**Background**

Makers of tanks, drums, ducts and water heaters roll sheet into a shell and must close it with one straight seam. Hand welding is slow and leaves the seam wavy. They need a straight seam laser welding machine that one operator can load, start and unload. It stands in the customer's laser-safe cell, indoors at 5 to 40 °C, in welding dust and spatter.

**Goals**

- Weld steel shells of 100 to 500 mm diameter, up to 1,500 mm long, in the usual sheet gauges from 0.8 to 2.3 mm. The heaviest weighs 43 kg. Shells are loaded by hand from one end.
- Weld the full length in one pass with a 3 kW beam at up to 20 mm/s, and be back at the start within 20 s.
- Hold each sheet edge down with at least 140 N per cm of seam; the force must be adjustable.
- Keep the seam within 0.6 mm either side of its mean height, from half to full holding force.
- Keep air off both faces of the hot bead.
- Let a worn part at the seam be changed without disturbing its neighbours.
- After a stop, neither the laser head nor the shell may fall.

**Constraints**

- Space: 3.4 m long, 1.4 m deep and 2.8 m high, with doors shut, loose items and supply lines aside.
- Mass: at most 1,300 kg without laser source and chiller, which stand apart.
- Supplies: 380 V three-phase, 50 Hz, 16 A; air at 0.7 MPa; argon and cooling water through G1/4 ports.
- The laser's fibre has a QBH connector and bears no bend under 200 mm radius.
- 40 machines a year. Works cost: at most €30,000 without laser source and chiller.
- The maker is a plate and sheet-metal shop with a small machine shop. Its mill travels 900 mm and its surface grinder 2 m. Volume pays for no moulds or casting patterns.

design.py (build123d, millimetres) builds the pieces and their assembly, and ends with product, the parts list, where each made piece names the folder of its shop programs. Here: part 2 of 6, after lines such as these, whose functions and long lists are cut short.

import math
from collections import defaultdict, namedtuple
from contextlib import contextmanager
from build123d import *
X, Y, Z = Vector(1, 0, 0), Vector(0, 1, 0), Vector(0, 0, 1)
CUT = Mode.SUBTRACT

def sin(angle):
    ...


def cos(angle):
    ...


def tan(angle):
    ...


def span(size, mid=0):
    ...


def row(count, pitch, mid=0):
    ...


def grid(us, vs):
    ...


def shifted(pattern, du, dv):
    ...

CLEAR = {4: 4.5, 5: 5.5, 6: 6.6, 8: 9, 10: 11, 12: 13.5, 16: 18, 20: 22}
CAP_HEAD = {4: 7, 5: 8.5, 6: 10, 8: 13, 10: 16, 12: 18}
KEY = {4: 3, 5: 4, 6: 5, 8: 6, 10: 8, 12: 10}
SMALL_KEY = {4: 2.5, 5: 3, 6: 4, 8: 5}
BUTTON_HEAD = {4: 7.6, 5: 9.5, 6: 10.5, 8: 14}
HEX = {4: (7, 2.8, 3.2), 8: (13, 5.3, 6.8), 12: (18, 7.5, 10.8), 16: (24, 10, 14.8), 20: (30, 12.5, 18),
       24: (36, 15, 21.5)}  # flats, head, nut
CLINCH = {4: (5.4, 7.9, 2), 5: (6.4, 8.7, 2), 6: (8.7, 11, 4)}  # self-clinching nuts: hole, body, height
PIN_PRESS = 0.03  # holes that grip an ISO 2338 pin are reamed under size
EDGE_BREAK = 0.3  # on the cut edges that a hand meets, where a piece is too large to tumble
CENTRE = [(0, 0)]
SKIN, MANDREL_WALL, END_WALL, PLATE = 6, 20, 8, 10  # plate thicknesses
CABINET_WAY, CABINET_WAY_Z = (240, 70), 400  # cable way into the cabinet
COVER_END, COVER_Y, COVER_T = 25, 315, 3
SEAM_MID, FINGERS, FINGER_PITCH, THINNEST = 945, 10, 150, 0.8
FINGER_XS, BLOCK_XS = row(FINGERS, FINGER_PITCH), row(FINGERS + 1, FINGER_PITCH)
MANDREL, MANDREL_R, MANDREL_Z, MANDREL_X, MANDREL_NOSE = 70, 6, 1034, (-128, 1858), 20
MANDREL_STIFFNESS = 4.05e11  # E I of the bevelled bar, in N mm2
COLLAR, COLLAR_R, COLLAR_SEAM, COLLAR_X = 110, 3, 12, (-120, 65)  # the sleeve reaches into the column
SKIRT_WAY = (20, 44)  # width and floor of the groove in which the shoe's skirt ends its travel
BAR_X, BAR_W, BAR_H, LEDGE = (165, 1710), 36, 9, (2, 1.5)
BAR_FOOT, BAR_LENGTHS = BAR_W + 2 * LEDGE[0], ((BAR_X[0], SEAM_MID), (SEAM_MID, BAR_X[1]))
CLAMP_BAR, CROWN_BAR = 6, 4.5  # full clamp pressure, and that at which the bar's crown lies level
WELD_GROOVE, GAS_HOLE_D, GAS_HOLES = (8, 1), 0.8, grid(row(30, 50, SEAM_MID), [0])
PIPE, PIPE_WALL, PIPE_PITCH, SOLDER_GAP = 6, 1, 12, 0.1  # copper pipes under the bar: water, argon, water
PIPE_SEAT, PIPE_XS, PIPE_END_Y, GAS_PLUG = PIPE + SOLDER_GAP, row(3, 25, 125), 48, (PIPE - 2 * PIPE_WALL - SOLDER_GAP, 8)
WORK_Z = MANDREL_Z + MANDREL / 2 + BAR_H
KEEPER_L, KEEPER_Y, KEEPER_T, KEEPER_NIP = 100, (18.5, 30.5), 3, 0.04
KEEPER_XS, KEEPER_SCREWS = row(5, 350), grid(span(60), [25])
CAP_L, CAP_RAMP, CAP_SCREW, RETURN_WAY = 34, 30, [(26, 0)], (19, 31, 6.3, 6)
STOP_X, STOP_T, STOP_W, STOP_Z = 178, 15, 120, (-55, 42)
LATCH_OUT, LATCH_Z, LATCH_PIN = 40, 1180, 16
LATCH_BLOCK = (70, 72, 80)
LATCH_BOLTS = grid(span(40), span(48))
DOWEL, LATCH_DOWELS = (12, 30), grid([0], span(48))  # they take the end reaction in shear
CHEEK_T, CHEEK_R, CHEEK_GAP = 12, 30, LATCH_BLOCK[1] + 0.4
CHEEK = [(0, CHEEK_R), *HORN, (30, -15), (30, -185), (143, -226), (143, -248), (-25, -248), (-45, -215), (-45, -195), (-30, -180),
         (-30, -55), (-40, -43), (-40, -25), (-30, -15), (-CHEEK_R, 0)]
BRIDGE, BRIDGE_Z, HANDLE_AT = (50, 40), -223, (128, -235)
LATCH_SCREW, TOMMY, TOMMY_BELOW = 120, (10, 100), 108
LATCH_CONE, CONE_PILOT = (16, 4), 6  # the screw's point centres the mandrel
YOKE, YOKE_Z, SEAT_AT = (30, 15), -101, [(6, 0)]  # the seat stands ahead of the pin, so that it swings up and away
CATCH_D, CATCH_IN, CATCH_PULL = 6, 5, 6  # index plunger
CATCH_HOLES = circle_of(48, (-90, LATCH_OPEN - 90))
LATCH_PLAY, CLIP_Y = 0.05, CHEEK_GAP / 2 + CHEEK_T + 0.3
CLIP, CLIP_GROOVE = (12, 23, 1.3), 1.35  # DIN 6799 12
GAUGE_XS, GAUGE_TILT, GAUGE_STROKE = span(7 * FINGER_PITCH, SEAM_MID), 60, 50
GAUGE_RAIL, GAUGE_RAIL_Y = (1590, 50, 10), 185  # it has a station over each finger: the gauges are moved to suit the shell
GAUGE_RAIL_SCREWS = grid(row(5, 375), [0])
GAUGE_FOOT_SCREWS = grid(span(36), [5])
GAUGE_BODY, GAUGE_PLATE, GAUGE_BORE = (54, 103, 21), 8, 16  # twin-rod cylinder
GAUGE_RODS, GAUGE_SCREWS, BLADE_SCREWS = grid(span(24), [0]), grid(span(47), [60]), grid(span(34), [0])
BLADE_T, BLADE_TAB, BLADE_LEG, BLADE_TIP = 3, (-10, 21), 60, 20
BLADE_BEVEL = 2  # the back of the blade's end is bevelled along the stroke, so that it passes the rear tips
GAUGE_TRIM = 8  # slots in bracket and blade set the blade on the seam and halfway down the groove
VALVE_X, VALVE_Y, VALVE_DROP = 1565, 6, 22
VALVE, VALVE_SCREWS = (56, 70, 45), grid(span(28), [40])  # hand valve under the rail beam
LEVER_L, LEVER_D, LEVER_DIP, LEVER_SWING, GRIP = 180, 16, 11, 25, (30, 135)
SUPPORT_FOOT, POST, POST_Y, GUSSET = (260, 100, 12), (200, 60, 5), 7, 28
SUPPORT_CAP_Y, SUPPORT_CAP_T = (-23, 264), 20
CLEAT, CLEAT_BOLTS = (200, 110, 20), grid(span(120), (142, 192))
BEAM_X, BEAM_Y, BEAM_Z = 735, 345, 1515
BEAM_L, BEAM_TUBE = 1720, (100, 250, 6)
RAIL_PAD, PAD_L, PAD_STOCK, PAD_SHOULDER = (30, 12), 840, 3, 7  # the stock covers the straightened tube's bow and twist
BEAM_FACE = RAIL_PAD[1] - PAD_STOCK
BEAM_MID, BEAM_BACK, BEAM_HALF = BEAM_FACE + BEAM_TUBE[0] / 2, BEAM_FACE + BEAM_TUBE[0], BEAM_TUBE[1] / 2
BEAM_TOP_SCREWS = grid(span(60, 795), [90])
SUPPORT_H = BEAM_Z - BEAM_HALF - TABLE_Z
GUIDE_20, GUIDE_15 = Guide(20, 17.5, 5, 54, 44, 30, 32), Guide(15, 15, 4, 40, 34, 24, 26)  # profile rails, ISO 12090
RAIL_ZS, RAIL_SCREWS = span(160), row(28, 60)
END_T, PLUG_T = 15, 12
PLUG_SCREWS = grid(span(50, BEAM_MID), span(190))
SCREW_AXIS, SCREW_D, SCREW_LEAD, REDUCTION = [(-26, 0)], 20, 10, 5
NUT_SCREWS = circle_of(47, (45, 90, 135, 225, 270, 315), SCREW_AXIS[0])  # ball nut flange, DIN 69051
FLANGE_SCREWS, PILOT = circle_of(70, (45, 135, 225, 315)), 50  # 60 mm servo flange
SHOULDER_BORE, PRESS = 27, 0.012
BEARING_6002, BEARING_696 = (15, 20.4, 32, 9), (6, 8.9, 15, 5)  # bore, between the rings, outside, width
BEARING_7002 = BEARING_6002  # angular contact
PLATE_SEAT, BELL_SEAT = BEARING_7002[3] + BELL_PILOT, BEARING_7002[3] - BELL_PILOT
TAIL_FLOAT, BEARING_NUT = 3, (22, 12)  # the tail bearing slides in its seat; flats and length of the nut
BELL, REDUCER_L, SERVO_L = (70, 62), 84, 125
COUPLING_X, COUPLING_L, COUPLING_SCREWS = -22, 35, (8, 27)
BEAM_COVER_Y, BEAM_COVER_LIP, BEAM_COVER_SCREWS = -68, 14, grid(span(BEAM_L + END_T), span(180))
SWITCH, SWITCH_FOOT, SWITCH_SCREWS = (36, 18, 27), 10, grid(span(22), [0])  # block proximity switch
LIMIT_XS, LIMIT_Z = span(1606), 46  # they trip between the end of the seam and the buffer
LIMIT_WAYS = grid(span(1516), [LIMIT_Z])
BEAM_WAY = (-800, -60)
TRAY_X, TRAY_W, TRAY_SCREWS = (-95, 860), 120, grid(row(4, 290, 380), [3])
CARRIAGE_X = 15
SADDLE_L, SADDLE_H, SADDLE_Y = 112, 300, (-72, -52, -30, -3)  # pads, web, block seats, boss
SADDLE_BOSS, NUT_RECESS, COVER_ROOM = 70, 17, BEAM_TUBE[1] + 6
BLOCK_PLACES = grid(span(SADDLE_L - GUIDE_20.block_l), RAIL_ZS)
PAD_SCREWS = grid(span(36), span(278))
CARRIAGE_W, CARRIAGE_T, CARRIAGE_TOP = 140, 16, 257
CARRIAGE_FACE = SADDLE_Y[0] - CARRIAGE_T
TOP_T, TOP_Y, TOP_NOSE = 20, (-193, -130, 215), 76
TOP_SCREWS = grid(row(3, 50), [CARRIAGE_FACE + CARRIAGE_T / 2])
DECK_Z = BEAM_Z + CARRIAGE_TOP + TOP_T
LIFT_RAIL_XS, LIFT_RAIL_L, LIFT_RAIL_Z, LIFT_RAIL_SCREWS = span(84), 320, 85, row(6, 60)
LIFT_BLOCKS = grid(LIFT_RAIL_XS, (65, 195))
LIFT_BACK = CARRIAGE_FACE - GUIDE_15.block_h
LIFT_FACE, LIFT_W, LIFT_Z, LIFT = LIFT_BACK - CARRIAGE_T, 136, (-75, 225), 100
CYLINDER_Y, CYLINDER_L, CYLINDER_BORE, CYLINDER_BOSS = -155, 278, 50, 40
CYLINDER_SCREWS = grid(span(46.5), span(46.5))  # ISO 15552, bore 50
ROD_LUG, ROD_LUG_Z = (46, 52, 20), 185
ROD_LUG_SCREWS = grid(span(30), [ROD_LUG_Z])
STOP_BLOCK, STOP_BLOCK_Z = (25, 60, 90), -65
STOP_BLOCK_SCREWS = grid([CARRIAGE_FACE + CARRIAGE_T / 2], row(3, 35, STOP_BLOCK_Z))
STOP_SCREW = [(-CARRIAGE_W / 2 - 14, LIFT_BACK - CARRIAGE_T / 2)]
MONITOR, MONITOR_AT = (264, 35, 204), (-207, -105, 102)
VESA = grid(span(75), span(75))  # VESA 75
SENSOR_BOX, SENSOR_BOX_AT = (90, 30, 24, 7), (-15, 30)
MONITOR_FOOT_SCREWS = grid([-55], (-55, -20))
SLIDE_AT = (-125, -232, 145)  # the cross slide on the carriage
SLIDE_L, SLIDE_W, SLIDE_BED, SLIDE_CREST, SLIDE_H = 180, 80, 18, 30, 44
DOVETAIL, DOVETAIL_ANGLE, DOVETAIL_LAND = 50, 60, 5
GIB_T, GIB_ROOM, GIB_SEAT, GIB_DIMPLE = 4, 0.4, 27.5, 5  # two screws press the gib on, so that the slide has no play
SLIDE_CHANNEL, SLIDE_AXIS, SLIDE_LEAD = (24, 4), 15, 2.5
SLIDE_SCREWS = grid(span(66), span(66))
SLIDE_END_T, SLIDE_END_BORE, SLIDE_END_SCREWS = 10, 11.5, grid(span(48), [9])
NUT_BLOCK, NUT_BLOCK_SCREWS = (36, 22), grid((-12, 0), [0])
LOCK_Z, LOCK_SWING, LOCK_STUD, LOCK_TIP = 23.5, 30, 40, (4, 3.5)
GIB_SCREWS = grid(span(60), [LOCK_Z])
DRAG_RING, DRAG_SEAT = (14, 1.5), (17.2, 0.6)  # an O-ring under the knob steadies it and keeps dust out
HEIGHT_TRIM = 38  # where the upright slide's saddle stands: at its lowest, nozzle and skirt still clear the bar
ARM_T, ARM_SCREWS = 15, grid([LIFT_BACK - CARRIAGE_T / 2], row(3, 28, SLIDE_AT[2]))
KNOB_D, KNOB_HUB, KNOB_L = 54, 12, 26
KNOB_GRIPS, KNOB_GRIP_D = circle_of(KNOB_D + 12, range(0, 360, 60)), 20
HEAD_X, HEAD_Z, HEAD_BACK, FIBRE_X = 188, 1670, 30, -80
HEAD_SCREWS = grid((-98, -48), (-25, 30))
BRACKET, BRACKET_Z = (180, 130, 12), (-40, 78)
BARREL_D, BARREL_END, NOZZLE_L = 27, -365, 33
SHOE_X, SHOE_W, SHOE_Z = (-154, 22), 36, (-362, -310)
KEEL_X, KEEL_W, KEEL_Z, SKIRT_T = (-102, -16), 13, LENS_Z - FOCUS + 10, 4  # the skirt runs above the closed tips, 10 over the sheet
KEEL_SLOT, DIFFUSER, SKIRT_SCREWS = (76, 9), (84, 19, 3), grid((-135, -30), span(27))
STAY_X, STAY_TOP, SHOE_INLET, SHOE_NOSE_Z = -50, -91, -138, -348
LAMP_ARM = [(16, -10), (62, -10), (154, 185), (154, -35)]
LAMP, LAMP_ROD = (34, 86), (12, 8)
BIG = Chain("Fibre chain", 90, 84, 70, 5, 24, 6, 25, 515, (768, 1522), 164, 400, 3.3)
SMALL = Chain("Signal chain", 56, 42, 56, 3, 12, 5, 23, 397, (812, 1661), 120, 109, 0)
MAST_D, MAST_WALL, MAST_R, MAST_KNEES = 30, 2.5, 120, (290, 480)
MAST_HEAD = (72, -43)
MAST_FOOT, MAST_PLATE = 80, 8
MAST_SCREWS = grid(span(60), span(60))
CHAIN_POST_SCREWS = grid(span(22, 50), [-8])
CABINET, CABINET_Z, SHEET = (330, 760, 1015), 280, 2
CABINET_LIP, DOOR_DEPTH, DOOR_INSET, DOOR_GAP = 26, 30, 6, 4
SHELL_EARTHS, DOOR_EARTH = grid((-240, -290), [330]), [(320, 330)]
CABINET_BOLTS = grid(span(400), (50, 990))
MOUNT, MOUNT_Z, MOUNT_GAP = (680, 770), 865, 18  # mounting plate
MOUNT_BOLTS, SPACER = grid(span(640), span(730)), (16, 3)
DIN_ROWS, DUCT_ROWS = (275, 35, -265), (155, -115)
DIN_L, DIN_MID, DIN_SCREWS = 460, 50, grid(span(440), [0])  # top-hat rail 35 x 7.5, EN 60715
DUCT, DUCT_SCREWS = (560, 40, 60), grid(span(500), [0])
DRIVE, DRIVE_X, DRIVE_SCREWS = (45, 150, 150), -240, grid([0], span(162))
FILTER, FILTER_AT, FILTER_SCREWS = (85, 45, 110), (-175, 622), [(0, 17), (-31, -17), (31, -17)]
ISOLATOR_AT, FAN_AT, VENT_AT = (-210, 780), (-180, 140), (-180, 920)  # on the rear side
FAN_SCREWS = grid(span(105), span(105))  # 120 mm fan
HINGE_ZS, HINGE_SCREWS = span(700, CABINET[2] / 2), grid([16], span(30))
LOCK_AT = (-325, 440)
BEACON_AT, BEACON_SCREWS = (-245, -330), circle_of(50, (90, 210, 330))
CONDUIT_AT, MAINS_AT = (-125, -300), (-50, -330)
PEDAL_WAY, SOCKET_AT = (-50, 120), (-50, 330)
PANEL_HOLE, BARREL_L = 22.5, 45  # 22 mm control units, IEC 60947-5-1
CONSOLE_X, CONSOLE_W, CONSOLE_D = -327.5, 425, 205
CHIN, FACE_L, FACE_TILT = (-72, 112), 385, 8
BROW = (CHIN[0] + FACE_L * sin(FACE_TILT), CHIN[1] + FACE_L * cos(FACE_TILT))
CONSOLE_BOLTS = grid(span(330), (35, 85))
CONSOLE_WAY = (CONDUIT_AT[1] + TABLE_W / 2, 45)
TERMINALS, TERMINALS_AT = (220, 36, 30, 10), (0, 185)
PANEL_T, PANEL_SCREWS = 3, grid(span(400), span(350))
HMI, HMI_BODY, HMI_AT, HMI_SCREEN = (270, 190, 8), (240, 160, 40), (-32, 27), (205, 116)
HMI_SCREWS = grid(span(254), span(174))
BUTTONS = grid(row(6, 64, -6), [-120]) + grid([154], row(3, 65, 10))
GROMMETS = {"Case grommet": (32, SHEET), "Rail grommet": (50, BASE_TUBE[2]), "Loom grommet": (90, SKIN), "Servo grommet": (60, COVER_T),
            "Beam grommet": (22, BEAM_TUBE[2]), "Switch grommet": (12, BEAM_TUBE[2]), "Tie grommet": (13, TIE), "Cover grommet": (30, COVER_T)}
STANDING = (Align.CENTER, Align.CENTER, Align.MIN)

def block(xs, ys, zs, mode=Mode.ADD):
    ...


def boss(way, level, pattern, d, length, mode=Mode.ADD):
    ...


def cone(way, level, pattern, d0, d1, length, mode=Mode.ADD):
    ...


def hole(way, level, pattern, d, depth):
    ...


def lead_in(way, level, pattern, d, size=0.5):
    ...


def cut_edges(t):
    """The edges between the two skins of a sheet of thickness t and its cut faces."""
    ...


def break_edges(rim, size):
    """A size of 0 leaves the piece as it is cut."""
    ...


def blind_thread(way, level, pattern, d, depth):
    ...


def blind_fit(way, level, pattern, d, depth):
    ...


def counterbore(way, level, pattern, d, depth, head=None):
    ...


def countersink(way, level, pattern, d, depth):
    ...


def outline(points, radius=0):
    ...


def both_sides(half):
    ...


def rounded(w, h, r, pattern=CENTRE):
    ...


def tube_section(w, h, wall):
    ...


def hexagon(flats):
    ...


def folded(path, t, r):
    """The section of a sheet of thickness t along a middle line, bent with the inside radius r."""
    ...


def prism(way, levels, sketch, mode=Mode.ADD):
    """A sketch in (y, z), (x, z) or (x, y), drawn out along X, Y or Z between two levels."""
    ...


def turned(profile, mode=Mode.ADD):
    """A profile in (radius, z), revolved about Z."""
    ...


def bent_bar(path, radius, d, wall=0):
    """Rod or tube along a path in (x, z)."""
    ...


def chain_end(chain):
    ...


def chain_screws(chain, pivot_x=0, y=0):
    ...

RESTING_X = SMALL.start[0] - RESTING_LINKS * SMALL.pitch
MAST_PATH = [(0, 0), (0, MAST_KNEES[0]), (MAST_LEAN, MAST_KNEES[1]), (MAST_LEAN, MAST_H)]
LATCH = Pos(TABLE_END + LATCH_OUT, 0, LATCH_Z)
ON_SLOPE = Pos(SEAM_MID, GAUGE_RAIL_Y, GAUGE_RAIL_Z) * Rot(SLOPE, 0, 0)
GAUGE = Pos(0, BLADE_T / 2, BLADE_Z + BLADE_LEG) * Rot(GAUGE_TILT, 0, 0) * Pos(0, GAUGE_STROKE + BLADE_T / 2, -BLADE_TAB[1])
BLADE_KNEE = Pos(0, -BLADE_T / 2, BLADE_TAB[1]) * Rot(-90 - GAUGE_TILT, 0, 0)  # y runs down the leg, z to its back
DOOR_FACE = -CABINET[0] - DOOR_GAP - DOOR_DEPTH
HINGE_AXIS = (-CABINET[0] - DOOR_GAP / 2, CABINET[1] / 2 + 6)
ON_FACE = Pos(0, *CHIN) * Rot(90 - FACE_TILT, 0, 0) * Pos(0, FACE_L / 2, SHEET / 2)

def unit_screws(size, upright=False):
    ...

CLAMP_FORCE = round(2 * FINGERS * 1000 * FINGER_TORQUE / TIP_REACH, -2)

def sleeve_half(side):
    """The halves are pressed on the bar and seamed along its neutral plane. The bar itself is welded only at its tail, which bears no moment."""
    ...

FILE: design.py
def make_root_cap():
    with BuildPart() as p:
        sleeve_half(1)
        prism(Z, (SKIRT_WAY[1], COLLAR), rounded(2 * COLLAR_X[1] + SKIRT_WAY[0], SKIRT_WAY[0], SKIRT_WAY[0] / 2, [(COLLAR_X[1], 0)]), CUT)
    return p.part


def crown(x):
    """The latched mandrel's bow at CROWN_BAR, 2.8 at most. The bar is higher by as much: from 3 to 6 bar the seam is level within +-0.5."""
    def sag(a, b):
        near, far = sorted((a - COLLAR_X[1], b - COLLAR_X[1]))
        return near ** 2 * (3 * far - near) / (6 * MANDREL_STIFFNESS)

    prop, pair = LATCH.position.X, CLAMP_FORCE / FINGERS * CROWN_BAR / CLAMP_BAR
    return pair * sum(sag(x, SEAM_MID + at) - sag(x, prop) * sag(prop, SEAM_MID + at) / sag(prop, prop) for at in FINGER_XS)


def crowned(xs, height, level):
    """The side view between the crown, laid on this height, and a level line."""
    stations = row(9, (xs[1] - xs[0]) / 8, sum(xs) / 2)
    with BuildSketch(Plane.XZ) as side:
        with BuildLine():
            bow = Spline(*((x, height + crown(x)) for x in stations))
            Polyline(bow @ 0, (xs[0], level), (xs[1], level), bow @ 1)
        make_face()
    return side.sketch


def bar_length(xs):
    # Two lengths, each within the mill's travel, are soldered end to end on their pipes
    extrude(crowned(xs, BAR_H, 0), BAR_W / 2, both=True)
    block(xs, span(BAR_FOOT), (0, LEDGE[1]))
    extrude(crowned(xs, BAR_H - WELD_GROOVE[1], 2 * BAR_H), WELD_GROOVE[0] / 2, both=True, mode=CUT)
    prism(X, xs, rounded(PIPE_SEAT, 2 * PIPE_SEAT, PIPE / 2, grid(row(3, PIPE_PITCH), [0])), CUT)
    hole(Z, PIPE_SEAT / 2, [(x, y) for x, y in GAS_HOLES if xs[0] < x < xs[1]], GAS_HOLE_D, BAR_H)


def make_backing_bar():
    with BuildPart() as p:
        bar_length(BAR_LENGTHS[0])
    return p.part


def make_nose_bar():
    with BuildPart() as p:
        bar_length(BAR_LENGTHS[1])
    return p.part


PIPE_TURN = BAR_X[1] + PIPE_PITCH + 2
WATER_PATH = [(PIPE_XS[2], PIPE_END_Y), (PIPE_XS[2], PIPE_PITCH), (PIPE_TURN, PIPE_PITCH), (PIPE_TURN, -PIPE_PITCH), (PIPE_XS[0], -PIPE_PITCH),
              (PIPE_XS[0], PIPE_END_Y)]
GAS_PATH = [(BAR_X[1], 0), (PIPE_XS[1], 0), (PIPE_XS[1], PIPE_END_Y)]
PIPE_HOLE_D = 2


def make_water_pipe():
    with BuildPart() as p:
        bent_bar(WATER_PATH, PIPE_PITCH, PIPE, PIPE_WALL)
    return p.part


def make_gas_pipe():
    with BuildPart() as p:
        bent_bar(GAS_PATH, PIPE_PITCH, PIPE, PIPE_WALL)
        hole(-Y, 0, GAS_HOLES, PIPE_HOLE_D, PIPE)
    return p.part


def make_gas_plug():
    """It shuts the gas pipe's far end."""
    with BuildPart() as p:
        boss(-Z, 0, CENTRE, *GAS_PLUG)
    return p.part


KEEPER_REBATE = (BAR_FOOT / 2 + 0.05, LEDGE[1] - KEEPER_NIP)


def make_keeper():
    """Its lip draws the bar's ledge down on the mandrel."""
    with BuildPart() as p:
        block(span(KEEPER_L), KEEPER_Y, (0, KEEPER_T))
        block(span(KEEPER_L), (0, KEEPER_REBATE[0]), (0, KEEPER_REBATE[1]), CUT)
        countersink(-Z, KEEPER_T, KEEPER_SCREWS, 4, KEEPER_T)
    return p.part


CAP_H = round(BAR_H + crown(BAR_X[1]), 1)


def make_return_cap():
    """It covers the water pipe's bend, and its ramp leads the shell up on to the bar."""
    length, width, depth, corner = RETURN_WAY
    with BuildPart() as p:
        prism(Y, span(BAR_FOOT), outline([(0, 0), (CAP_L + CAP_H / tan(CAP_RAMP), 0), (CAP_L, CAP_H), (0, CAP_H)]))
        prism(Z, (0, depth), rounded(2 * length, width, corner), CUT)
        countersink(-Z, CAP_H, CAP_SCREW, 5, CAP_H)
    return p.part


def make_work_stop():
    """Its screw draws two hooks down on the mandrel's corners. It slides along outside the keepers and under the tips."""
    seat, hook, slant = MANDREL / 2 + 0.3, KEEPER_Y[1] + 0.7, MANDREL - 2 * MANDREL_R * (1 - cos(45))
    with BuildPart() as p:
        prism(X, (0, STOP_T), outline(both_sides([(STOP_W / 2, STOP_Z[0]), (STOP_W / 2, STOP_Z[1]), (hook, STOP_Z[1]), (hook, slant - hook),
                                                  (seat, slant - seat), (seat, -seat - 0.3)]), 2))
        hole(Z, STOP_Z[0], [(STOP_T / 2, 0)], 8, -STOP_Z[0] - seat)
    return p.part


# Latch

def make_latch_block():
    with BuildPart() as p:
        block((-LATCH_OUT, LATCH_BLOCK[0] - LATCH_OUT), span(LATCH_BLOCK[1]), span(LATCH_BLOCK[2]))
        hole(Y, -LATCH_BLOCK[1] / 2, CENTRE, LATCH_PIN, LATCH_BLOCK[1])
        counterbore(-X, LATCH_BLOCK[0] - LATCH_OUT, LATCH_BOLTS, 12, LATCH_BLOCK[0])
        blind_fit(X, -LATCH_OUT, LATCH_DOWELS, DOWEL[0], DOWEL[1] / 2 + 5)
        hole(-Z, LATCH_BLOCK[2] / 2, CENTRE, 8, LATCH_BLOCK[2] / 2)
        hole(-Y, LATCH_BLOCK[1] / 2, CATCH_HOLES, CATCH_D + 0.2, CATCH_IN + 1)
    return p.part


def make_latch_pin():
    r, groove, end = (LATCH_PIN - LATCH_PLAY) / 2, CLIP[0] / 2, CLIP_Y + 5
    half = [(r, CLIP_Y), (groove, CLIP_Y), (groove, CLIP_Y + CLIP_GROOVE), (r, CLIP_Y + CLIP_GROOVE), (r, end - 1), (r - 1, end), (0, end)]
    with BuildPart() as p:
        turned([*half, *((u, -v) for u, v in reversed(half))])
    return p.part


def cheek_plate():
    with BuildSketch(Plane.XZ) as sketch:
        with BuildLine():
            Polyline(*CHEEK)
            CenterArc((0, 0), CHEEK_R, 90, 90)
        make_face()
        fillet(sketch.vertices().filter_by(lambda v: v.Y < -1 or v.X > LATCH_OUT), 4)
    extrude(sketch.sketch, CHEEK_T / 2, both=True)
    hole(Y, -CHEEK_T / 2, CENTRE, LATCH_PIN, CHEEK_T)


def make_latch_cheek():
    with BuildPart() as p:
        cheek_plate()
    return p.part


def make_catch_cheek():
    with BuildPart() as p:
        cheek_plate()
        hole(Y, -CHEEK_T / 2, CATCH_HOLES[:1], 10, CHEEK_T)
    return p.part


def make_latch_yoke():
    """It carries the seat against which the latch screw clamps the mandrel, at the same height every time."""
    with BuildPart() as p:
        Box(YOKE[0], CHEEK_GAP, YOKE[1], align=STANDING)
        hole(Z, 0, CENTRE, 12, YOKE[1])
    return p.part


def make_latch_bridge():
    with BuildPart() as p:
        Box(BRIDGE[0], CHEEK_GAP, BRIDGE[1])
        hole(-Z, BRIDGE[1] / 2, CENTRE, 20, BRIDGE[1])
    return p.part


def make_latch_handle():
    with BuildPart() as p:
        boss(Y, -CHEEK_GAP / 2, CENTRE, LATCH_PIN, CHEEK_GAP)
    return p.part


LATCH_THREAD = 75


def make_latch_screw():
    d, rise = LATCH_CONE
    with BuildPart() as p:
        turned([(0, rise), (d / 2 - rise, rise), (10, d / 2 - 10), (10, -LATCH_THREAD), (8, -LATCH_THREAD), (8, -LATCH_THREAD - 6),
                (12, -LATCH_THREAD - 6), (12, 1 - LATCH_SCREW), (11, -LATCH_SCREW), (0, -LATCH_SCREW)])
        hole(Y, -12, [(0, -TOMMY_BELOW)], TOMMY[0] - PIN_PRESS, 24)
    return p.part


# Centring gauges

def make_gauge_rail():
    with BuildPart() as p:
        Box(*GAUGE_RAIL, align=STANDING)
        countersink(-Z, GAUGE_RAIL[2], GAUGE_RAIL_SCREWS, 6, GAUGE_RAIL[2])
        hole(Z, 0, [s for x in FINGER_XS for s in shifted(GAUGE_FOOT_SCREWS, x, 0)], 6, GAUGE_RAIL[2])
    return p.part


GAUGE_BRACKET_T = 4


def make_gauge_bracket():
    t = GAUGE_BRACKET_T
    heel, knee = ((ON_SLOPE * Pos(0, y, GAUGE_RAIL[2] + t / 2)).position for y in (25, -35))
    toe = (GAUGE * Pos(0, 30, -(GAUGE_BODY[2] + t) / 2)).position
    path = [(heel.Y, heel.Z), (knee.Y, knee.Z), (toe.Y + (knee.Z - toe.Z) / tan(GAUGE_TILT), knee.Z), (toe.Y, toe.Z)]
    with BuildPart() as p:
        prism(X, span(60), folded(shifted(path, 0, -WORK_Z), t, 5))
        slots = rounded(CLEAR[6], CLEAR[6] + GAUGE_TRIM, CLEAR[6] / 2, GAUGE_FOOT_SCREWS)
        extrude(Pos(-SEAM_MID, 0, -WORK_Z) * ON_SLOPE * Pos(0, 0, GAUGE_RAIL[2]) * slots, t, mode=CUT)
        with Locations(Pos(0, 0, -WORK_Z) * GAUGE):
            hole(-Z, -GAUGE_BODY[2] / 2, GAUGE_SCREWS, 4, t)
    return p.part


def make_gauge_blade(bevel=BLADE_BEVEL):
    mid = -BLADE_T / 2
    path = [(mid, BLADE_TAB[0]), (mid, BLADE_TAB[1]), (mid - BLADE_LEG * sin(GAUGE_TILT), BLADE_TAB[1] - BLADE_LEG * cos(GAUGE_TILT))]
    edge, tip = GAUGE_BODY[0] / 2, BLADE_TIP / 2
    with BuildPart() as p:
        prism(X, span(GAUGE_BODY[0]), folded(path, BLADE_T, 3.5))
        for side in (-1, 1):
            waste = [(side * x, y) for x, y in ((edge, 15), (edge, BLADE_LEG), (tip, BLADE_LEG), (tip, BLADE_LEG - BLADE_TIP))]
            extrude(BLADE_KNEE * outline(waste), BLADE_T / 2, both=True, mode=CUT)
        prism(Y, (-BLADE_T, 0), rounded(CLEAR[4], CLEAR[4] + GAUGE_TRIM, CLEAR[4] / 2, BLADE_SCREWS), CUT)
        if bevel:
            corner = shifted([(0, 0), (0, -bevel), (-bevel * tan(GAUGE_TILT), 0)], BLADE_LEG, BLADE_T / 2)
            extrude(BLADE_KNEE * (Plane.YZ * outline(corner)), tip, both=True, mode=CUT)
    return p.part


LEVER_IN_HUB, LEVER_THREAD, LEVER_NUT = 20, 32, 8
LEVER_ROD_L = LEVER_IN_HUB + LEVER_L + LEVER_THREAD


def make_valve_lever():
    with BuildPart() as p:
        boss(X, 0, CENTRE, LEVER_D, LEVER_ROD_L)
        chamfer(p.edges().filter_by(GeomType.CIRCLE), 1)
    return p.part


# Beam supports

POST_Z = (SUPPORT_FOOT[2], SUPPORT_H - SUPPORT_CAP_T)


def make_support_foot():
    with BuildPart() as p:
        prism(Z, (0, SUPPORT_FOOT[2]), rounded(*SUPPORT_FOOT[:2], 6))
    return p.part


def make_support_post():
    with BuildPart() as p:
        prism(Z, POST_Z, tube_section(*POST))
    return p.part


def make_support_gusset():
    with BuildPart() as p:
        prism(Y, span(PLATE), outline([(0, 0), (GUSSET, 0), (GUSSET, 3), (3, GUSSET), (0, GUSSET)]))
    return p.part


def make_support_cap(edge=EDGE_BREAK):
    with BuildPart() as p:
        block(span(POST[0]), SUPPORT_CAP_Y, (-SUPPORT_CAP_T, 0))
        fillet(p.edges().filter_by(Axis.Z), 10)
        break_edges(cut_edges(SUPPORT_CAP_T), edge)
        hole(-Z, 0, CLEAT_BOLTS, 20, SUPPORT_CAP_T)
        hole(-Z, 0, [(0, POST_Y + 15)], 7, SUPPORT_CAP_T)  # vent
    return p.part


def make_support_knee():
    """It props the cap's overhang against the table's back."""
    with BuildPart() as p:
        prism(X, span(PLATE), outline([(0, 0), (180, 0), (180, -15), (15, -160), (0, -160)]))
    return p.part


# Rail beam

def make_rail_beam(edge=EDGE_BREAK):
    wall = BEAM_TUBE[2]
    with BuildPart() as p:
        prism(X, span(BEAM_L), Pos(BEAM_MID, 0) * tube_section(*BEAM_TUBE))
        break_edges([e for face in p.faces().filter_by(Axis.X) for e in face.outer_wire().edges()], edge)
        hole(Y, BEAM_FACE, grid(RAIL_SCREWS, RAIL_ZS), 5, wall)
        hole(Y, BEAM_FACE, [s for x in LIMIT_XS for s in shifted(SWITCH_SCREWS, x, LIMIT_Z)], 4, wall)
        hole(Y, BEAM_FACE, LIMIT_WAYS, *GROMMETS["Switch grommet"])
        hole(-Z, BEAM_HALF, BEAM_TOP_SCREWS, 8, wall)
        hole(-Y, BEAM_BACK, [BEAM_WAY], *GROMMETS["Beam grommet"])
        hole(-Y, BEAM_BACK, TRAY_SCREWS, 5, wall)
        hole(-Z, BEAM_HALF, chain_screws(SMALL, RESTING_X - BEAM_X, SMALL.y - BEAM_Y), 5, wall)
        hole(Z, -BEAM_HALF, shifted(VALVE_SCREWS, VALVE_X - BEAM_X, VALVE_Y), 5, wall)
    return p.part


PAD_Z = (-GUIDE_20.width / 2 - PAD_SHOULDER, RAIL_PAD[0] - GUIDE_20.width / 2 - PAD_SHOULDER)


def make_rail_pad():
    """Seats and shoulders are machined on the welded beam. Two lengths lie under each rail, each within the mill's travel"""
    with BuildPart() as p:
        block(span(PAD_L), (-PAD_STOCK, BEAM_FACE), PAD_Z)
        block(span(PAD_L), (-PAD_STOCK, 0), (-GUIDE_20.width / 2, PAD_Z[1]), CUT)
        hole(Y, 0, [(x - PAD_L / 2, 0) for x in RAIL_SCREWS if x > 0], 5, BEAM_FACE)
    return p.part


def make_beam_plug():
    depth, height, wall = BEAM_TUBE
    with BuildPart() as p:
        prism(X, span(PLUG_T), rounded(depth - 2 * wall - 0.4, height - 2 * wall - 0.4, wall, [(BEAM_MID, 0)]))
        hole(X, -PLUG_T / 2, PLUG_SCREWS, 8, PLUG_T)
    return p.part


def make_beam_cleat():
    with BuildPart() as p:
        block(span(CLEAT[0]), (BEAM_BACK, BEAM_BACK + CLEAT[1]), (0, CLEAT[2]))
        prism(Z, (0, CLEAT[2]), rounded(CLEAR[20], 26, 11, CLEAT_BOLTS), CUT)
    return p.part


def end_plate(way):
    """It closes the beam, standing out from x = 0 along way, and carries the cover."""
    front, out = BEAM_COVER_Y + SHEET, way.X * END_T
    prism(X, (0, out), rounded(BEAM_BACK - front, BEAM_TUBE[1] - 2 * SHEET - 1, 4, [((BEAM_BACK + front) / 2, 0)]))
    hole(way, 0, PLUG_SCREWS, CLEAR[8], END_T)
    blind_thread(Y, front, [(out / 2, z) for _, z in BEAM_COVER_SCREWS[:2]], 5, 10)


def bearing_seat(way, level, pattern, bearing, tight=0):
    hole(way, level, pattern, bearing[2] - tight, bearing[3])
    lead_in(way, level, pattern, bearing[2] - tight)


def make_drive_plate():
    with BuildPart() as p:
        end_plate(-X)
        hole(-X, 0, SCREW_AXIS, SHOULDER_BORE, END_T)
        hole(X, -END_T, SCREW_AXIS, BEARING_7002[2], PLATE_SEAT)
        lead_in(X, -END_T, SCREW_AXIS, BEARING_7002[2])
        counterbore(-X, 0, shifted(FLANGE_SCREWS, *SCREW_AXIS[0]), 5, END_T)
    return p.part


def make_tail_plate():
    with BuildPart() as p:
        end_plate(X)
        hole(X, 0, SCREW_AXIS, BEARING_6002[2], BEARING_6002[3] + TAIL_FLOAT)
        bearing_seat(X, 0, SCREW_AXIS, BEARING_6002)
    return p.part


BELL_ROOM, NUT_LOCK = 56, 9


def make_motor_bell():
    length, side = BELL
    with BuildPart() as p:
        block((-length, 0), span(side), span(side))
        hole(-X, 0, CENTRE, SHOULDER_BORE, length)
        hole(-X, 0, CENTRE, BEARING_7002[2], BELL_SEAT)
        lead_in(-X, 0, CENTRE, BEARING_7002[2])
        hole(X, -length, CENTRE, PILOT, BELL_ROOM)
        lead_in(X, -length, CENTRE, PILOT)
        blind_thread(-X, 0, FLANGE_SCREWS, 5, 13)
        blind_thread(X, -length, FLANGE_SCREWS, 5, 13)
        hole(-Z, side / 2, [(COUPLING_X - x, 0) for x in COUPLING_SCREWS], 11, side / 2)  # for the coupling's screws
        hole(-Z, side / 2, [(-BELL_SEAT - NUT_LOCK, 0)], 6, side / 2)  # for the bearing nut's locking screw
    return p.part


def make_beam_cover(edge=EDGE_BREAK):
    face, lip, top = BEAM_COVER_Y + SHEET / 2, BEAM_COVER_Y + BEAM_COVER_LIP, BEAM_HALF - SHEET / 2
    with BuildPart() as p:
        prism(X, span(BEAM_L + 2 * END_T), folded([(lip, -top), (face, -top), (face, top), (lip, top)], SHEET, 2.5))
        break_edges(cut_edges(SHEET), edge)
        hole(Y, BEAM_COVER_Y, BEAM_COVER_SCREWS, CLEAR[5], SHEET)
    return p.part


def make_chain_tray(edge=EDGE_BREAK):
    t, floor = COVER_T, BIG.start[1] - BIG.height / 2 - BEAM_Z
    near, far, mid = BEAM_BACK + t / 2, BEAM_BACK + TRAY_W, floor - t / 2
    with BuildPart() as p:
        prism(X, TRAY_X, folded([(near, floor + 50), (near, mid), (far, mid), (far, floor + 22)], t, 3.5))
        break_edges(cut_edges(t), edge)
        hole(Y, BEAM_BACK, TRAY_SCREWS, CLEAR[5], t)
        hole(-Z, floor, chain_screws(BIG, BIG.start[0] - BEAM_X, BIG.y - BEAM_Y), CLINCH[BIG.screw][0], t)
    return p.part


# Carriage

def block_screws(guide, places, upright=False):
    offsets = span(guide.block_pitch)
    return [(u + o, v) if upright else (u, v + o) for u, v in places for o in offsets]


def make_saddle():
    pads, web, seats, back = SADDLE_Y
    left = -SADDLE_L / 2
    with BuildPart() as p:
        block(span(SADDLE_L), (pads, seats), span(SADDLE_H))
        block(span(SADDLE_L), (seats, back), span(SADDLE_BOSS))
        block(span(SADDLE_L), (pads, web), span(COVER_ROOM), CUT)
        prism(Y, (pads, back), rounded(2 * NUT_RECESS, SADDLE_BOSS + 14, 11, [(left, 0)]), CUT)
        hole(X, left + NUT_RECESS, SCREW_AXIS, 36.5, 45)
        hole(X, left, SCREW_AXIS, SCREW_D + 3, SADDLE_L)
        blind_thread(X, left + NUT_RECESS, NUT_SCREWS, 6, 13)
        counterbore(Y, web, block_screws(GUIDE_20, BLOCK_PLACES), 5, seats - web, 7)
        hole(Y, pads, PAD_SCREWS, 8, seats - pads)
        hole(Y, web, [(0, LIMIT_Z)], 10, seats - web)
    return p.part


def make_carriage_plate():
    with BuildPart() as p:
        block(span(CARRIAGE_W), (CARRIAGE_FACE, SADDLE_Y[0]), (-SADDLE_H / 2, CARRIAGE_TOP))
        counterbore(Y, CARRIAGE_FACE, PAD_SCREWS, 8, CARRIAGE_T)
        hole(Y, CARRIAGE_FACE, shifted(grid(LIFT_RAIL_XS, LIFT_RAIL_SCREWS), 0, LIFT_RAIL_Z), 4, CARRIAGE_T)
        blind_thread(-Z, CARRIAGE_TOP, TOP_SCREWS, 8, 16)
        blind_thread(X, -CARRIAGE_W / 2, STOP_BLOCK_SCREWS, 8, 17)
    return p.part


def make_top_plate():
    nose, neck, tail = TOP_Y
    with BuildPart() as p:
        prism(Z, (-TOP_T, 0), outline(both_sides([(TOP_NOSE / 2, nose), (TOP_NOSE / 2, neck), (CARRIAGE_W / 2, neck), (CARRIAGE_W / 2, tail)]), 10))
        hole(-Z, 0, [(0, CYLINDER_Y)], CYLINDER_BOSS + 0.5, TOP_T)
        hole(-Z, 0, shifted(CYLINDER_SCREWS, 0, CYLINDER_Y), CLEAR[8], TOP_T)
        counterbore(-Z, 0, TOP_SCREWS, 8, TOP_T)
        hole(-Z, 0, shifted(MAST_SCREWS, 0, BIG.y - BEAM_Y) + CHAIN_POST_SCREWS + MONITOR_FOOT_SCREWS, 6, TOP_T)
        hole(-Z, 0, shifted(unit_screws(SENSOR_BOX, True), *SENSOR_BOX_AT), 5, TOP_T)
    return p.part


def make_lift_plate():
    edge, (low, high) = LIFT_W / 2, span(SLIDE_W, SLIDE_AT[2])
    with BuildPart() as p:
        prism(Y, (LIFT_FACE, LIFT_BACK), outline([(-edge, LIFT_Z[0]), (edge, LIFT_Z[0]), (edge, LIFT_Z[1]), (-edge, LIFT_Z[1]), (-edge, high),
                                                  (SLIDE_AT[0], high), (SLIDE_AT[0], low), (-edge, low)], 6.5))
        counterbore(Y, LIFT_FACE, block_screws(GUIDE_15, LIFT_BLOCKS, upright=True), 4, CARRIAGE_T)
        hole(Y, LIFT_FACE, ROD_LUG_SCREWS, 6, CARRIAGE_T)
        blind_thread(X, SLIDE_AT[0], ARM_SCREWS, 6, 14)
    return p.part


def make_rod_lug():
    with BuildPart() as p:
        block(span(ROD_LUG[0]), (LIFT_FACE - ROD_LUG[1], LIFT_FACE), span(ROD_LUG[2], ROD_LUG_Z))
        hole(Z, ROD_LUG_Z - ROD_LUG[2] / 2, [(0, CYLINDER_Y)], 16.5, ROD_LUG[2])
        hole(-Y, LIFT_FACE, ROD_LUG_SCREWS, CLEAR[6], ROD_LUG[1])
    return p.part


def make_stop_block():
    edge = -CARRIAGE_W / 2
    with BuildPart() as p:
        block((edge - STOP_BLOCK[0], edge), (SADDLE_Y[0] - STOP_BLOCK[1], SADDLE_Y[0]), span(STOP_BLOCK[2], STOP_BLOCK_Z))
        hole(-X, edge, STOP_BLOCK_SCREWS, CLEAR[8], STOP_BLOCK[0])
        blind_thread(-Z, STOP_BLOCK_Z + STOP_BLOCK[2] / 2, STOP_SCREW, 8, 24)
    return p.part


def make_slide_arm():
    x, y, z = SLIDE_AT
    with BuildPart() as p:
        block((x - ARM_T, x), (y - SLIDE_L / 2, LIFT_BACK), span(SLIDE_W, z))
        counterbore(X, x - ARM_T, ARM_SCREWS, 6, ARM_T)
        hole(-X, x, shifted(SLIDE_SCREWS, y, z), 5, ARM_T)
    return p.part


def dovetail_half(z):
    """Half the dovetail's width at this height."""
    return DOVETAIL / 2 + (z - SLIDE_CREST + DOVETAIL_LAND) / tan(DOVETAIL_ANGLE)


SLIDE_ROOF = SLIDE_CREST + 0.5

GIB_W, GIB_Z = GIB_T / sin(DOVETAIL_ANGLE), (SLIDE_BED, SLIDE_CREST)
GIB_SECTION = [(dovetail_half(z), z) for z in GIB_Z] + [(dovetail_half(z) + GIB_W, z) for z in GIB_Z[::-1]]


def make_slide_base():
    half = [(SLIDE_W / 2, 0), (SLIDE_W / 2, SLIDE_BED), (dovetail_half(SLIDE_BED), SLIDE_BED), (DOVETAIL / 2, SLIDE_CREST - DOVETAIL_LAND),
            (DOVETAIL / 2, SLIDE_CREST), (SLIDE_CHANNEL[0] / 2, SLIDE_CREST), (SLIDE_CHANNEL[0] / 2, SLIDE_CHANNEL[1])]
    with BuildPart() as p:
        prism(X, span(SLIDE_L), outline(both_sides(half)))
        counterbore(-Z, SLIDE_BED, SLIDE_SCREWS, 5, SLIDE_BED)
        for way in (X, -X):
            blind_thread(way, -way.X * SLIDE_L / 2, SLIDE_END_SCREWS, 4, 13)
    return p.part


def make_slide_saddle():
    flank = [(dovetail_half(z), z) for z in (SLIDE_BED, SLIDE_ROOF)]
    with BuildPart() as p:
        block(span(SLIDE_W), span(SLIDE_W), (SLIDE_BED, SLIDE_H))
        prism(X, span(SLIDE_W), outline(shifted(flank, GIB_W + GIB_ROOM, 0) + both_sides(flank)[2:]), CUT)
        blind_thread(-Z, SLIDE_H, SLIDE_SCREWS, 5, 9.3)
        counterbore(-Z, SLIDE_H, NUT_BLOCK_SCREWS, 4, SLIDE_H - SLIDE_ROOF, 7.5)
        hole(-Y, SLIDE_W / 2, [(0, LOCK_Z)], 6, SLIDE_W / 2 - dovetail_half(SLIDE_BED))
        hole(-Y, SLIDE_W / 2, GIB_SCREWS, 4, SLIDE_W / 2 - dovetail_half(SLIDE_BED))
    return p.part


def make_gib():
    with BuildPart() as p:
        prism(X, span(SLIDE_W - 1), outline(GIB_SECTION))
        hole(Y, GIB_SEAT, [*GIB_SCREWS, (0, LOCK_Z)], GIB_DIMPLE, GIB_W)
    return p.part


def make_slide_end():
    with BuildPart() as p:
        block((0, SLIDE_END_T), span(SLIDE_W), (0, SLIDE_CREST))
        hole(X, 0, [(0, SLIDE_AXIS)], SLIDE_END_BORE, SLIDE_END_T)
        bearing_seat(X, 0, [(0, SLIDE_AXIS)], BEARING_696, PRESS)
        hole(-X, SLIDE_END_T, [(0, SLIDE_AXIS)], *DRAG_SEAT)
        counterbore(-X, SLIDE_END_T, SLIDE_END_SCREWS, 4, SLIDE_END_T)
    return p.part


def make_nut_block():
    with BuildPart() as p:
        block(span(NUT_BLOCK[0]), span(NUT_BLOCK[1]), (SLIDE_CHANNEL[1] + 0.5, SLIDE_ROOF))
        hole(-X, NUT_BLOCK[0] / 2, [(0, SLIDE_AXIS)], 9, NUT_BLOCK[0])
        hole(-X, NUT_BLOCK[0] / 2, [(0, SLIDE_AXIS)], 14, 12)
        hole(-X, NUT_BLOCK[0] / 2, [(0, SLIDE_AXIS)], 15, 9.5)  # M15 x 1, the ball nut's nose
        blind_thread(-Z, SLIDE_ROOF, NUT_BLOCK_SCREWS, 4, 7.1)
    return p.part


def make_knob():
    r = KNOB_D / 2
    with BuildPart() as p:
        turned([(3, 0), (9.5, 0), (10, 0.5), (10, KNOB_HUB), (r - 2, KNOB_HUB), (r, KNOB_HUB + 2), (r, KNOB_L - 2), (r - 2, KNOB_L), (3, KNOB_L)])
        hole(-Z, KNOB_L, KNOB_GRIPS, KNOB_GRIP_D, KNOB_L - KNOB_HUB)
        hole(-X, 10, [(0, KNOB_HUB / 2)], 4, 10)
    return p.part


BRACKET_X = CARRIAGE_X + SLIDE_AT[0] + 2 * SLIDE_H - HEAD_X
BRACKET_SCREWS = shifted(SLIDE_SCREWS, BEAM_Y + SLIDE_AT[1], BEAM_Z + SLIDE_AT[2] + HEIGHT_TRIM - HEAD_Z)


def make_head_bracket():
    long, short, t = BRACKET
    with BuildPart() as p:
        prism(Z, BRACKET_Z, outline(shifted([(0, 0), (long, 0), (long, t), (t, t), (t, short), (0, short)], BRACKET_X, HEAD_BACK)))
        countersink(-X, BRACKET_X + t, BRACKET_SCREWS, 5, t)
        hole(Y, HEAD_BACK, HEAD_SCREWS, CLEAR[6], t)
    return p.part


SHOE_POCKET, SHOE_POCKET_X, SHOE_CORNER, KEEL_MID = (124, 14, 34), -86, 6.5, [(sum(KEEL_X) / 2, 0)]


def make_gas_shoe():
    """It trails the nozzle. Argon spreads in its chamber and sinks through the diffuser into the skirt."""
    low, high = SHOE_Z
    with BuildPart() as p:
        block(SHOE_X, span(SHOE_W), SHOE_Z)
        prism(Z, (low, low + SHOE_POCKET[2]), rounded(*SHOE_POCKET[:2], SHOE_CORNER, [(SHOE_POCKET_X, 0)]), CUT)
        prism(Z, (low, low + DIFFUSER[2]), rounded(*DIFFUSER[:2], SHOE_CORNER, KEEL_MID), CUT)
        blind_thread(Z, low, SKIRT_SCREWS, 4, 10)
        hole(Z, low, CENTRE, BARREL_D + 0.25, high - low)
        hole(Z, low, [(STAY_X, 0)], CLEAR[6], high - low)
        hole(Z, low, [(SHOE_INLET, 0)], 6, high - low)
        hole(-X, SHOE_X[1], [(0, SHOE_NOSE_Z)], CLEAR[10], SHOE_X[1])
    return p.part


def make_shoe_skirt():
    """Its keel takes the argon down between the fingers, on to the hot bead."""
    top = SHOE_Z[0]
    with BuildPart() as p:
        block((SHOE_X[0], KEEL_X[1]), span(SHOE_W), (top - SKIRT_T, top))
        block(KEEL_X, span(KEEL_W), (KEEL_Z, top))
        prism(Z, (KEEL_Z, top), rounded(*KEEL_SLOT, KEEL_SLOT[1] / 2, KEEL_MID), CUT)
        hole(-Z, top, SKIRT_SCREWS, CLEAR[4], SKIRT_T)
    return p.part


STAY_L, STAY_D, STAY_STUD, STAY_THREAD = STAY_TOP - SHOE_Z[1], 16, 12, 15


def make_shoe_stay():
    with BuildPart() as p:
        turned([(0, 0), (STAY_D / 2, 0), (STAY_D / 2, STAY_L), (3, STAY_L), (3, STAY_L + 2.5), (4, STAY_L + 2.5), (4, STAY_L + STAY_STUD - 1),
                (3, STAY_L + STAY_STUD), (0, STAY_L + STAY_STUD)])
        blind_thread(Z, 0, CENTRE, 6, STAY_THREAD)
    return p.part


NOZZLE_THREAD = 10


def make_nozzle():
    with BuildPart() as p:
        turned([(2.5, -NOZZLE_L), (4, -NOZZLE_L), (12, -12), (12, 0), (7.2, 0), (7.2, 2), (8, 2), (8, NOZZLE_THREAD - 0.8), (7.2, NOZZLE_THREAD),
                (5, NOZZLE_THREAD), (5, -18), (2.5, -19.5)])  # M16 x 1
    return p.part


def make_lamp_arm():
    """The fitter bends it on the machine until the lamp points at the seam."""
    with BuildPart() as p:
        bent_bar(LAMP_ARM, *LAMP_ROD)
    return p.part


def make_monitor_bracket():
    t, (x, y, z) = COVER_T, MONITOR_AT
    left, right = x - 55, MONITOR_FOOT_SCREWS[0][0] + 12
    with BuildPart() as p:
        prism(X, (left, right), folded([(y + 100, t / 2), (y + t / 2, t / 2), (y + t / 2, z + 55)], t, 3.5))
        prism(Y, (y, y + t), outline([(x + 55, z + 55), (right, z + 55), (right, 25)]), CUT)
        hole(Y, y, shifted(VESA, x, z), CLEAR[4], t)
        hole(Z, 0, MONITOR_FOOT_SCREWS, CLEAR[6], t)
    return p.part


def make_mast():
    with BuildPart() as p:
        bent_bar(MAST_PATH, MAST_R, MAST_D, MAST_WALL)
    return p.part


def make_mast_foot():
    with BuildPart() as p:
        prism(Z, (0, MAST_PLATE), rounded(MAST_FOOT, MAST_FOOT, 8))
        hole(Z, 0, MAST_SCREWS + CENTRE, CLEAR[6], MAST_PLATE)
    return p.part


def make_mast_head():
    with BuildPart() as p:
        prism(Z, (-MAST_PLATE, 0), rounded(MAST_HEAD[0], BIG.width, 6, [(MAST_HEAD[1], 0)]))
        hole(-Z, 0, chain_screws(BIG), BIG.screw, MAST_PLATE)
    return p.part


def make_chain_post():
    t, (x, z), y = COVER_T, chain_end(SMALL), SMALL.y - BEAM_Y
    top, web = z - SMALL.height / 2 - DECK_Z, y - SMALL.width / 2 - 8
    with BuildPart() as p:
        prism(X, (30, CARRIAGE_W / 2), folded([(web - 36, t / 2), (web, t / 2), (web, top - t / 2), (y + SMALL.width / 2, top - t / 2)], t, 3.5))
        hole(Z, 0, CHAIN_POST_SCREWS, CLEAR[6], t)
        hole(-Z, top, chain_screws(SMALL, x - CARRIAGE_X, y), CLINCH[SMALL.screw][0], t)
    return p.part


# Cabinet

SHELL_NUTS = [s for z in HINGE_ZS for s in shifted(HINGE_SCREWS, HINGE_AXIS[0], z)]
DOOR_NUTS = [(HINGE_AXIS[0] - DOOR_FACE - x, z + dz - CABINET[2] / 2) for z in HINGE_ZS for x, dz in HINGE_SCREWS]


def make_cabinet_shell(edge=EDGE_BREAK):
    depth, width, height = CABINET
    front, side, lip = SHEET / 2 - depth, (width - SHEET) / 2, width / 2 - CABINET_LIP
    half = [(front, lip), (front, side), (-SHEET / 2, side)]
    with BuildPart() as p:
        prism(Z, (SHEET, height - SHEET), folded([*half, *((x, -y) for x, y in reversed(half))], SHEET, 2.5))
        prism(X, (-SHEET, 0), rounded(*CABINET_WAY, 20, [(0, CABINET_WAY_Z - CABINET_Z)]), CUT)
        hole(-X, 0, CABINET_BOLTS + shifted(MOUNT_BOLTS, 0, MOUNT_Z - CABINET_Z), CLEAR[8], SHEET)
        hole(Y, -width / 2, shifted(FILTER_SCREWS, *FILTER_AT), CLEAR[5], SHEET)
        for x, z in (FAN_AT, VENT_AT):
            prism(Y, (width / 2 - SHEET, width / 2), rounded(90, 6, 3, grid([x], row(9, 11, z))), CUT)
        break_edges(p.faces().sort_by(Axis.Y)[-1].inner_wires().edges(), edge)
        hole(-Y, width / 2, shifted(FAN_SCREWS, *FAN_AT), CLEAR[4], SHEET)
        hole(-Y, width / 2, [ISOLATOR_AT], PANEL_HOLE, SHEET)
        hole(-Y, width / 2, SHELL_NUTS, CLINCH[4][0], SHEET)
        hole(-Y, width / 2, SHELL_EARTHS, 5, SHEET)
    return p.part


def make_cabinet_lip():
    """It carries the door's seal across the top and the bottom of the opening."""
    with BuildPart() as p:
        block((0, SHEET), span(CABINET[1] - 2 * CABINET_LIP), span(CABINET_LIP - SHEET))
    return p.part


def cabinet_lid():
    prism(Z, (0, SHEET), rounded(*CABINET[:2], 4.5, [(-CABINET[0] / 2, 0)]))


def make_cabinet_floor(edge=EDGE_BREAK):
    with BuildPart() as p:
        cabinet_lid()
        break_edges(p.edges().group_by(Axis.Z)[0], edge)
        hole(Z, 0, [MAINS_AT, PEDAL_WAY, SOCKET_AT], PANEL_HOLE, SHEET)
    return p.part


def make_cabinet_roof(edge=EDGE_BREAK):
    with BuildPart() as p:
        cabinet_lid()
        break_edges(p.edges().group_by(Axis.Z)[-1], edge)
        hole(Z, 0, shifted(BEACON_SCREWS, *BEACON_AT), CLEAR[4], SHEET)
        hole(Z, 0, [CONDUIT_AT], *GROMMETS["Case grommet"])
    return p.part


def make_cabinet_door():
    """A tray, its face on x = 0."""
    width, height = (size - 2 * DOOR_INSET for size in CABINET[1:])
    relief = 2 * (SHEET + 2.5)  # the corners are drawn as folded, before they are filled with weld
    with BuildPart() as p:
        for way, across, along in ((Z, width, height), (Y, height, width)):
            edge = (across - SHEET) / 2
            prism(way, span(along - relief), folded([(DOOR_DEPTH, -edge), (SHEET / 2, -edge), (SHEET / 2, edge), (DOOR_DEPTH, edge)], SHEET, 2.5))
        hole(X, 0, [(LOCK_AT[0], LOCK_AT[1] - CABINET[2] / 2)], PANEL_HOLE, SHEET)
        hole(-Y, width / 2, DOOR_NUTS, CLINCH[4][0], SHEET)
        hole(X, 0, shifted(DOOR_EARTH, 0, -CABINET[2] / 2), 5, SHEET)
    return p.part


EARTH_POINT = [(280, -330)]
RAIL_POINTS = [s for y in DIN_ROWS for s in shifted(DIN_SCREWS, DIN_MID, y)]
DUCT_POINTS = [s for y in DUCT_ROWS for s in shifted(DUCT_SCREWS, 0, y)]
DRIVE_POINTS = shifted(DRIVE_SCREWS, DRIVE_X, DIN_ROWS[1])


def make_mounting_plate():
    with BuildPart() as p:
        prism(Z, (-SHEET, 0), rounded(*MOUNT, 6))
        hole(-Z, 0, MOUNT_BOLTS, CLEAR[8], SHEET)
        hole(-Z, 0, RAIL_POINTS + DUCT_POINTS + DRIVE_POINTS, CLINCH[4][0], SHEET)
        hole(-Z, 0, EARTH_POINT, 5, SHEET)
    return p.part


def make_spacer():
    with BuildPart() as p:
        boss(Z, 0, CENTRE, SPACER[0], MOUNT_GAP)
        hole(Z, 0, CENTRE, SPACER[0] - 2 * SPACER[1], MOUNT_GAP)
    return p.part


# Console

WRAP = span(CONSOLE_W - 2 * SHEET)


def make_console_back():
    back, top = CONSOLE_D - SHEET / 2, BROW[1] - SHEET / 2
    with BuildPart() as p:
        prism(X, WRAP, folded([(SHEET, SHEET / 2), (back, SHEET / 2), (back, top), (BROW[0] + SHEET / 2 / cos(FACE_TILT), top)], SHEET, 2.5))
        hole(Z, 0, CONSOLE_BOLTS, CLEAR[6], SHEET)
        hole(-Y, CONSOLE_D, shifted(unit_screws(TERMINALS), *TERMINALS_AT), CLEAR[4], SHEET)
    return p.part


def make_console_front():
    with BuildPart() as p:
        prism(X, WRAP, folded([(SHEET / 2, 0), (SHEET / 2, CHIN[1]), CHIN, BROW], SHEET, 2.5))
        extrude(ON_FACE * rounded(384, 310, 10), -SHEET, mode=CUT)
        with Locations(ON_FACE):
            hole(-Z, 0, PANEL_SCREWS, CLINCH[4][0], SHEET)
    return p.part


def console_side():
    chin = CHIN[1] - SHEET / 2
    prism(X, span(SHEET), outline([(0, 0), (CONSOLE_D, 0), (CONSOLE_D, BROW[1]), (BROW[0] - 0.8, BROW[1]), (CHIN[0] - 1, chin), (0, chin)], 2))


def make_console_left(edge=EDGE_BREAK):
    with BuildPart() as p:
        console_side()
        break_edges(p.edges().group_by(Axis.X)[0], edge)
        hole(X, -SHEET / 2, [CONSOLE_WAY], *GROMMETS["Case grommet"])
    return p.part


def make_console_right(edge=EDGE_BREAK):
    with BuildPart() as p:
        console_side()
        break_edges(p.edges().group_by(Axis.X)[-1], edge)
    return p.part


def make_console_panel(edge=EDGE_BREAK):
    with BuildPart() as p:
        prism(Z, (0, PANEL_T), rounded(CONSOLE_W, FACE_L, 8))
        break_edges(cut_edges(PANEL_T), edge)
        prism(Z, (0, PANEL_T), rounded(HMI_BODY[0] + 2, HMI_BODY[1] + 2, 2, [HMI_AT]), CUT)
        hole(Z, 0, PANEL_SCREWS + shifted(HMI_SCREWS, *HMI_AT), CLEAR[4], PANEL_T)
        hole(Z, 0, BUTTONS, PANEL_HOLE, PANEL_T)
    return p.part


# Standard parts

def shank(d, length, top=0):
    point = min(0.12 * d, 0.6)
    turned([(0, top), (d / 2, top), (d / 2, point - length), (d / 2 - point, -length), (0, -length)])


def make_cap_screw(d, length):
    with BuildPart() as p:
        boss(Z, 0, CENTRE, CAP_HEAD[d], d)
        chamfer(p.edges().group_by(Axis.Z)[-1], 0.08 * d)
        shank(d, length)
        prism(Z, (0.45 * d, d), hexagon(KEY[d]), CUT)
    return p.part


def make_button_screw(d, length):
    r, h = BUTTON_HEAD[d] / 2, 0.55 * d
    with BuildPart() as p:
        turned([(0, 0), (r, 0), (r, 0.15 * h), (0.9 * r, 0.4 * h), (0.45 * r, h), (0, h)])
        shank(d, length)
        prism(Z, (0.35 * h, h), hexagon(SMALL_KEY[d]), CUT)
    return p.part


def make_sunk_screw(d, length):
    with BuildPart() as p:
        cone(-Z, 0, CENTRE, 2.24 * d, d, 0.62 * d)
        shank(d, length, -0.62 * d)
        prism(Z, (-0.45 * d, 0), hexagon(SMALL_KEY[d]), CUT)
    return p.part


def make_set_screw(d, length):
    with BuildPart() as p:
        shank(d, length)
        prism(Z, (-0.39 * length, 0), hexagon(d / 2), CUT)
    return p.part


def make_bolt(d, length):
    with BuildPart() as p:
        prism(Z, (0, HEX[d][1]), hexagon(HEX[d][0]))
        shank(d, length)
    return p.part


def make_stud(d, length):
    with BuildPart() as p:
        shank(d, length)
    return p.part


def make_nut(d, height=None, collar=0):
    with BuildPart() as p:
        prism(Z, (0, height or HEX[d][2]), hexagon(HEX[d][0]))
        if collar:
            cone(Z, HEX[d][2], CENTRE, 0.94 * HEX[d][0], 0.8 * HEX[d][0], collar)
        hole(Z, 0, CENTRE, d, 2 * d)
    return p.part


def make_clinch_nut(d):
    neck, body, height = CLINCH[d]
    with BuildPart() as p:
        turned([(d / 2, -0.9), (neck / 2, -0.9), (neck / 2, 0), (body / 2, 0), (body / 2, height), (d / 2, height)])
    return p.part


def make_clinch_stud(d, length):
    with BuildPart() as p:
        boss(Z, 0, CENTRE, d, length)
        chamfer(p.edges().group_by(Axis.Z)[-1], 0.6)
    return p.part


def make_drag_ring():
    bore, cord = DRAG_RING
    with BuildPart() as p:
        Torus((bore + cord) / 2, cord / 2)
    return p.part


def make_ring(bore, outside, width):
    with BuildPart() as p:
        boss(Z, 0, CENTRE, outside, width)
        hole(Z, 0, CENTRE, bore, width)
    return p.part


def make_inner_ring(bearing):
    return make_ring(bearing[0], bearing[1], bearing[3])


def make_outer_ring(bearing):
    _, between, outside, width = bearing
    with BuildPart() as p:
        boss(Z, 0, CENTRE, outside, width)
        hole(Z, 0, CENTRE, between + 0.1, width)
        for way, level in ((Z, 0), (-Z, width)):
            hole(way, level, CENTRE, 0.87 * outside, 0.3)
    return p.part


def make_clip():
    with BuildPart() as p:
        boss(Z, 0, CENTRE, *CLIP[1:])
        hole(Z, 0, CENTRE, CLIP[0], CLIP[2])
        block((0, CLIP[0]), span(10.2), (0, CLIP[2]), CUT)
    return p.part


def make_pin(d, length):
    with BuildPart() as p:
        boss(Z, 0, CENTRE, d, length)
        chamfer(p.edges().filter_by(GeomType.CIRCLE), d / 10)
    return p.part


def make_buffer():
    with BuildPart() as p:
        cone(-Z, 0, CENTRE, 20, 16.8, 4)
    return p.part


FITTING_L = 16


def make_hose_fitting(thread=6, body=10, length=FITTING_L):
    with BuildPart() as p:
        boss(-Z, 0, CENTRE, thread, 6)
        boss(Z, 0, CENTRE, body, length)
        hole(Z, -6, CENTRE, thread / 2, 6 + length)
    return p.part


UNION_L, UNION_SOCKET = 30, 8


def make_pipe_union():
    with BuildPart() as p:
        boss(Z, -UNION_SOCKET, CENTRE, 9, UNION_L)
        for zs in ((0, 6), (10, UNION_L - UNION_SOCKET)):  # body and cap nut
            prism(Z, zs, hexagon(14))
        hole(-Z, 0, CENTRE, PIPE_SEAT, UNION_SOCKET)
        hole(Z, 0, CENTRE, PIPE - 2 * PIPE_WALL, UNION_L)
    return p.part


def make_diffuser():
    with BuildPart() as p:
        prism(Z, (0, DIFFUSER[2]), rounded(DIFFUSER[0] - 0.4, DIFFUSER[1] - 0.4, SHOE_CORNER))
    return p.part


ELBOW = (16, 14)  # stem and outlet


def make_gas_elbow():
    stem, outlet = ELBOW
    with BuildPart() as p:
        boss(-Z, 0, CENTRE, 6, 6)
        boss(Z, 0, CENTRE, 10, stem)
        block(span(11), span(11), span(11, stem))
        boss(Y, 0, [(0, stem)], 9, outlet)
        hole(Z, -6, CENTRE, 3, stem + 6)
        hole(Y, -2, [(0, stem)], 4, outlet + 2)
    return p.part


def make_ring_nut():
    with BuildPart() as p:
        prism(Z, (0, 4), hexagon(26))
        hole(Z, 0, CENTRE, 22, 4)
    return p.part


# Bought units: guides and drives

def make_guide_rail(guide, length, screws):
    w, h = guide.width / 2, guide.height
    with BuildPart() as p:
        prism(X, span(length), outline(both_sides([(w - 1, 0), (w, 1), (w, 0.25 * h), (w - 2.5, 0.4 * h), (w - 2.5, 0.55 * h), (w, 0.7 * h),
                                                   (w, h - 1.5), (w - 1.5, h)])))
        counterbore(-Z, h, grid(screws, [0]), guide.screw, h, h - 9)
    return p.part
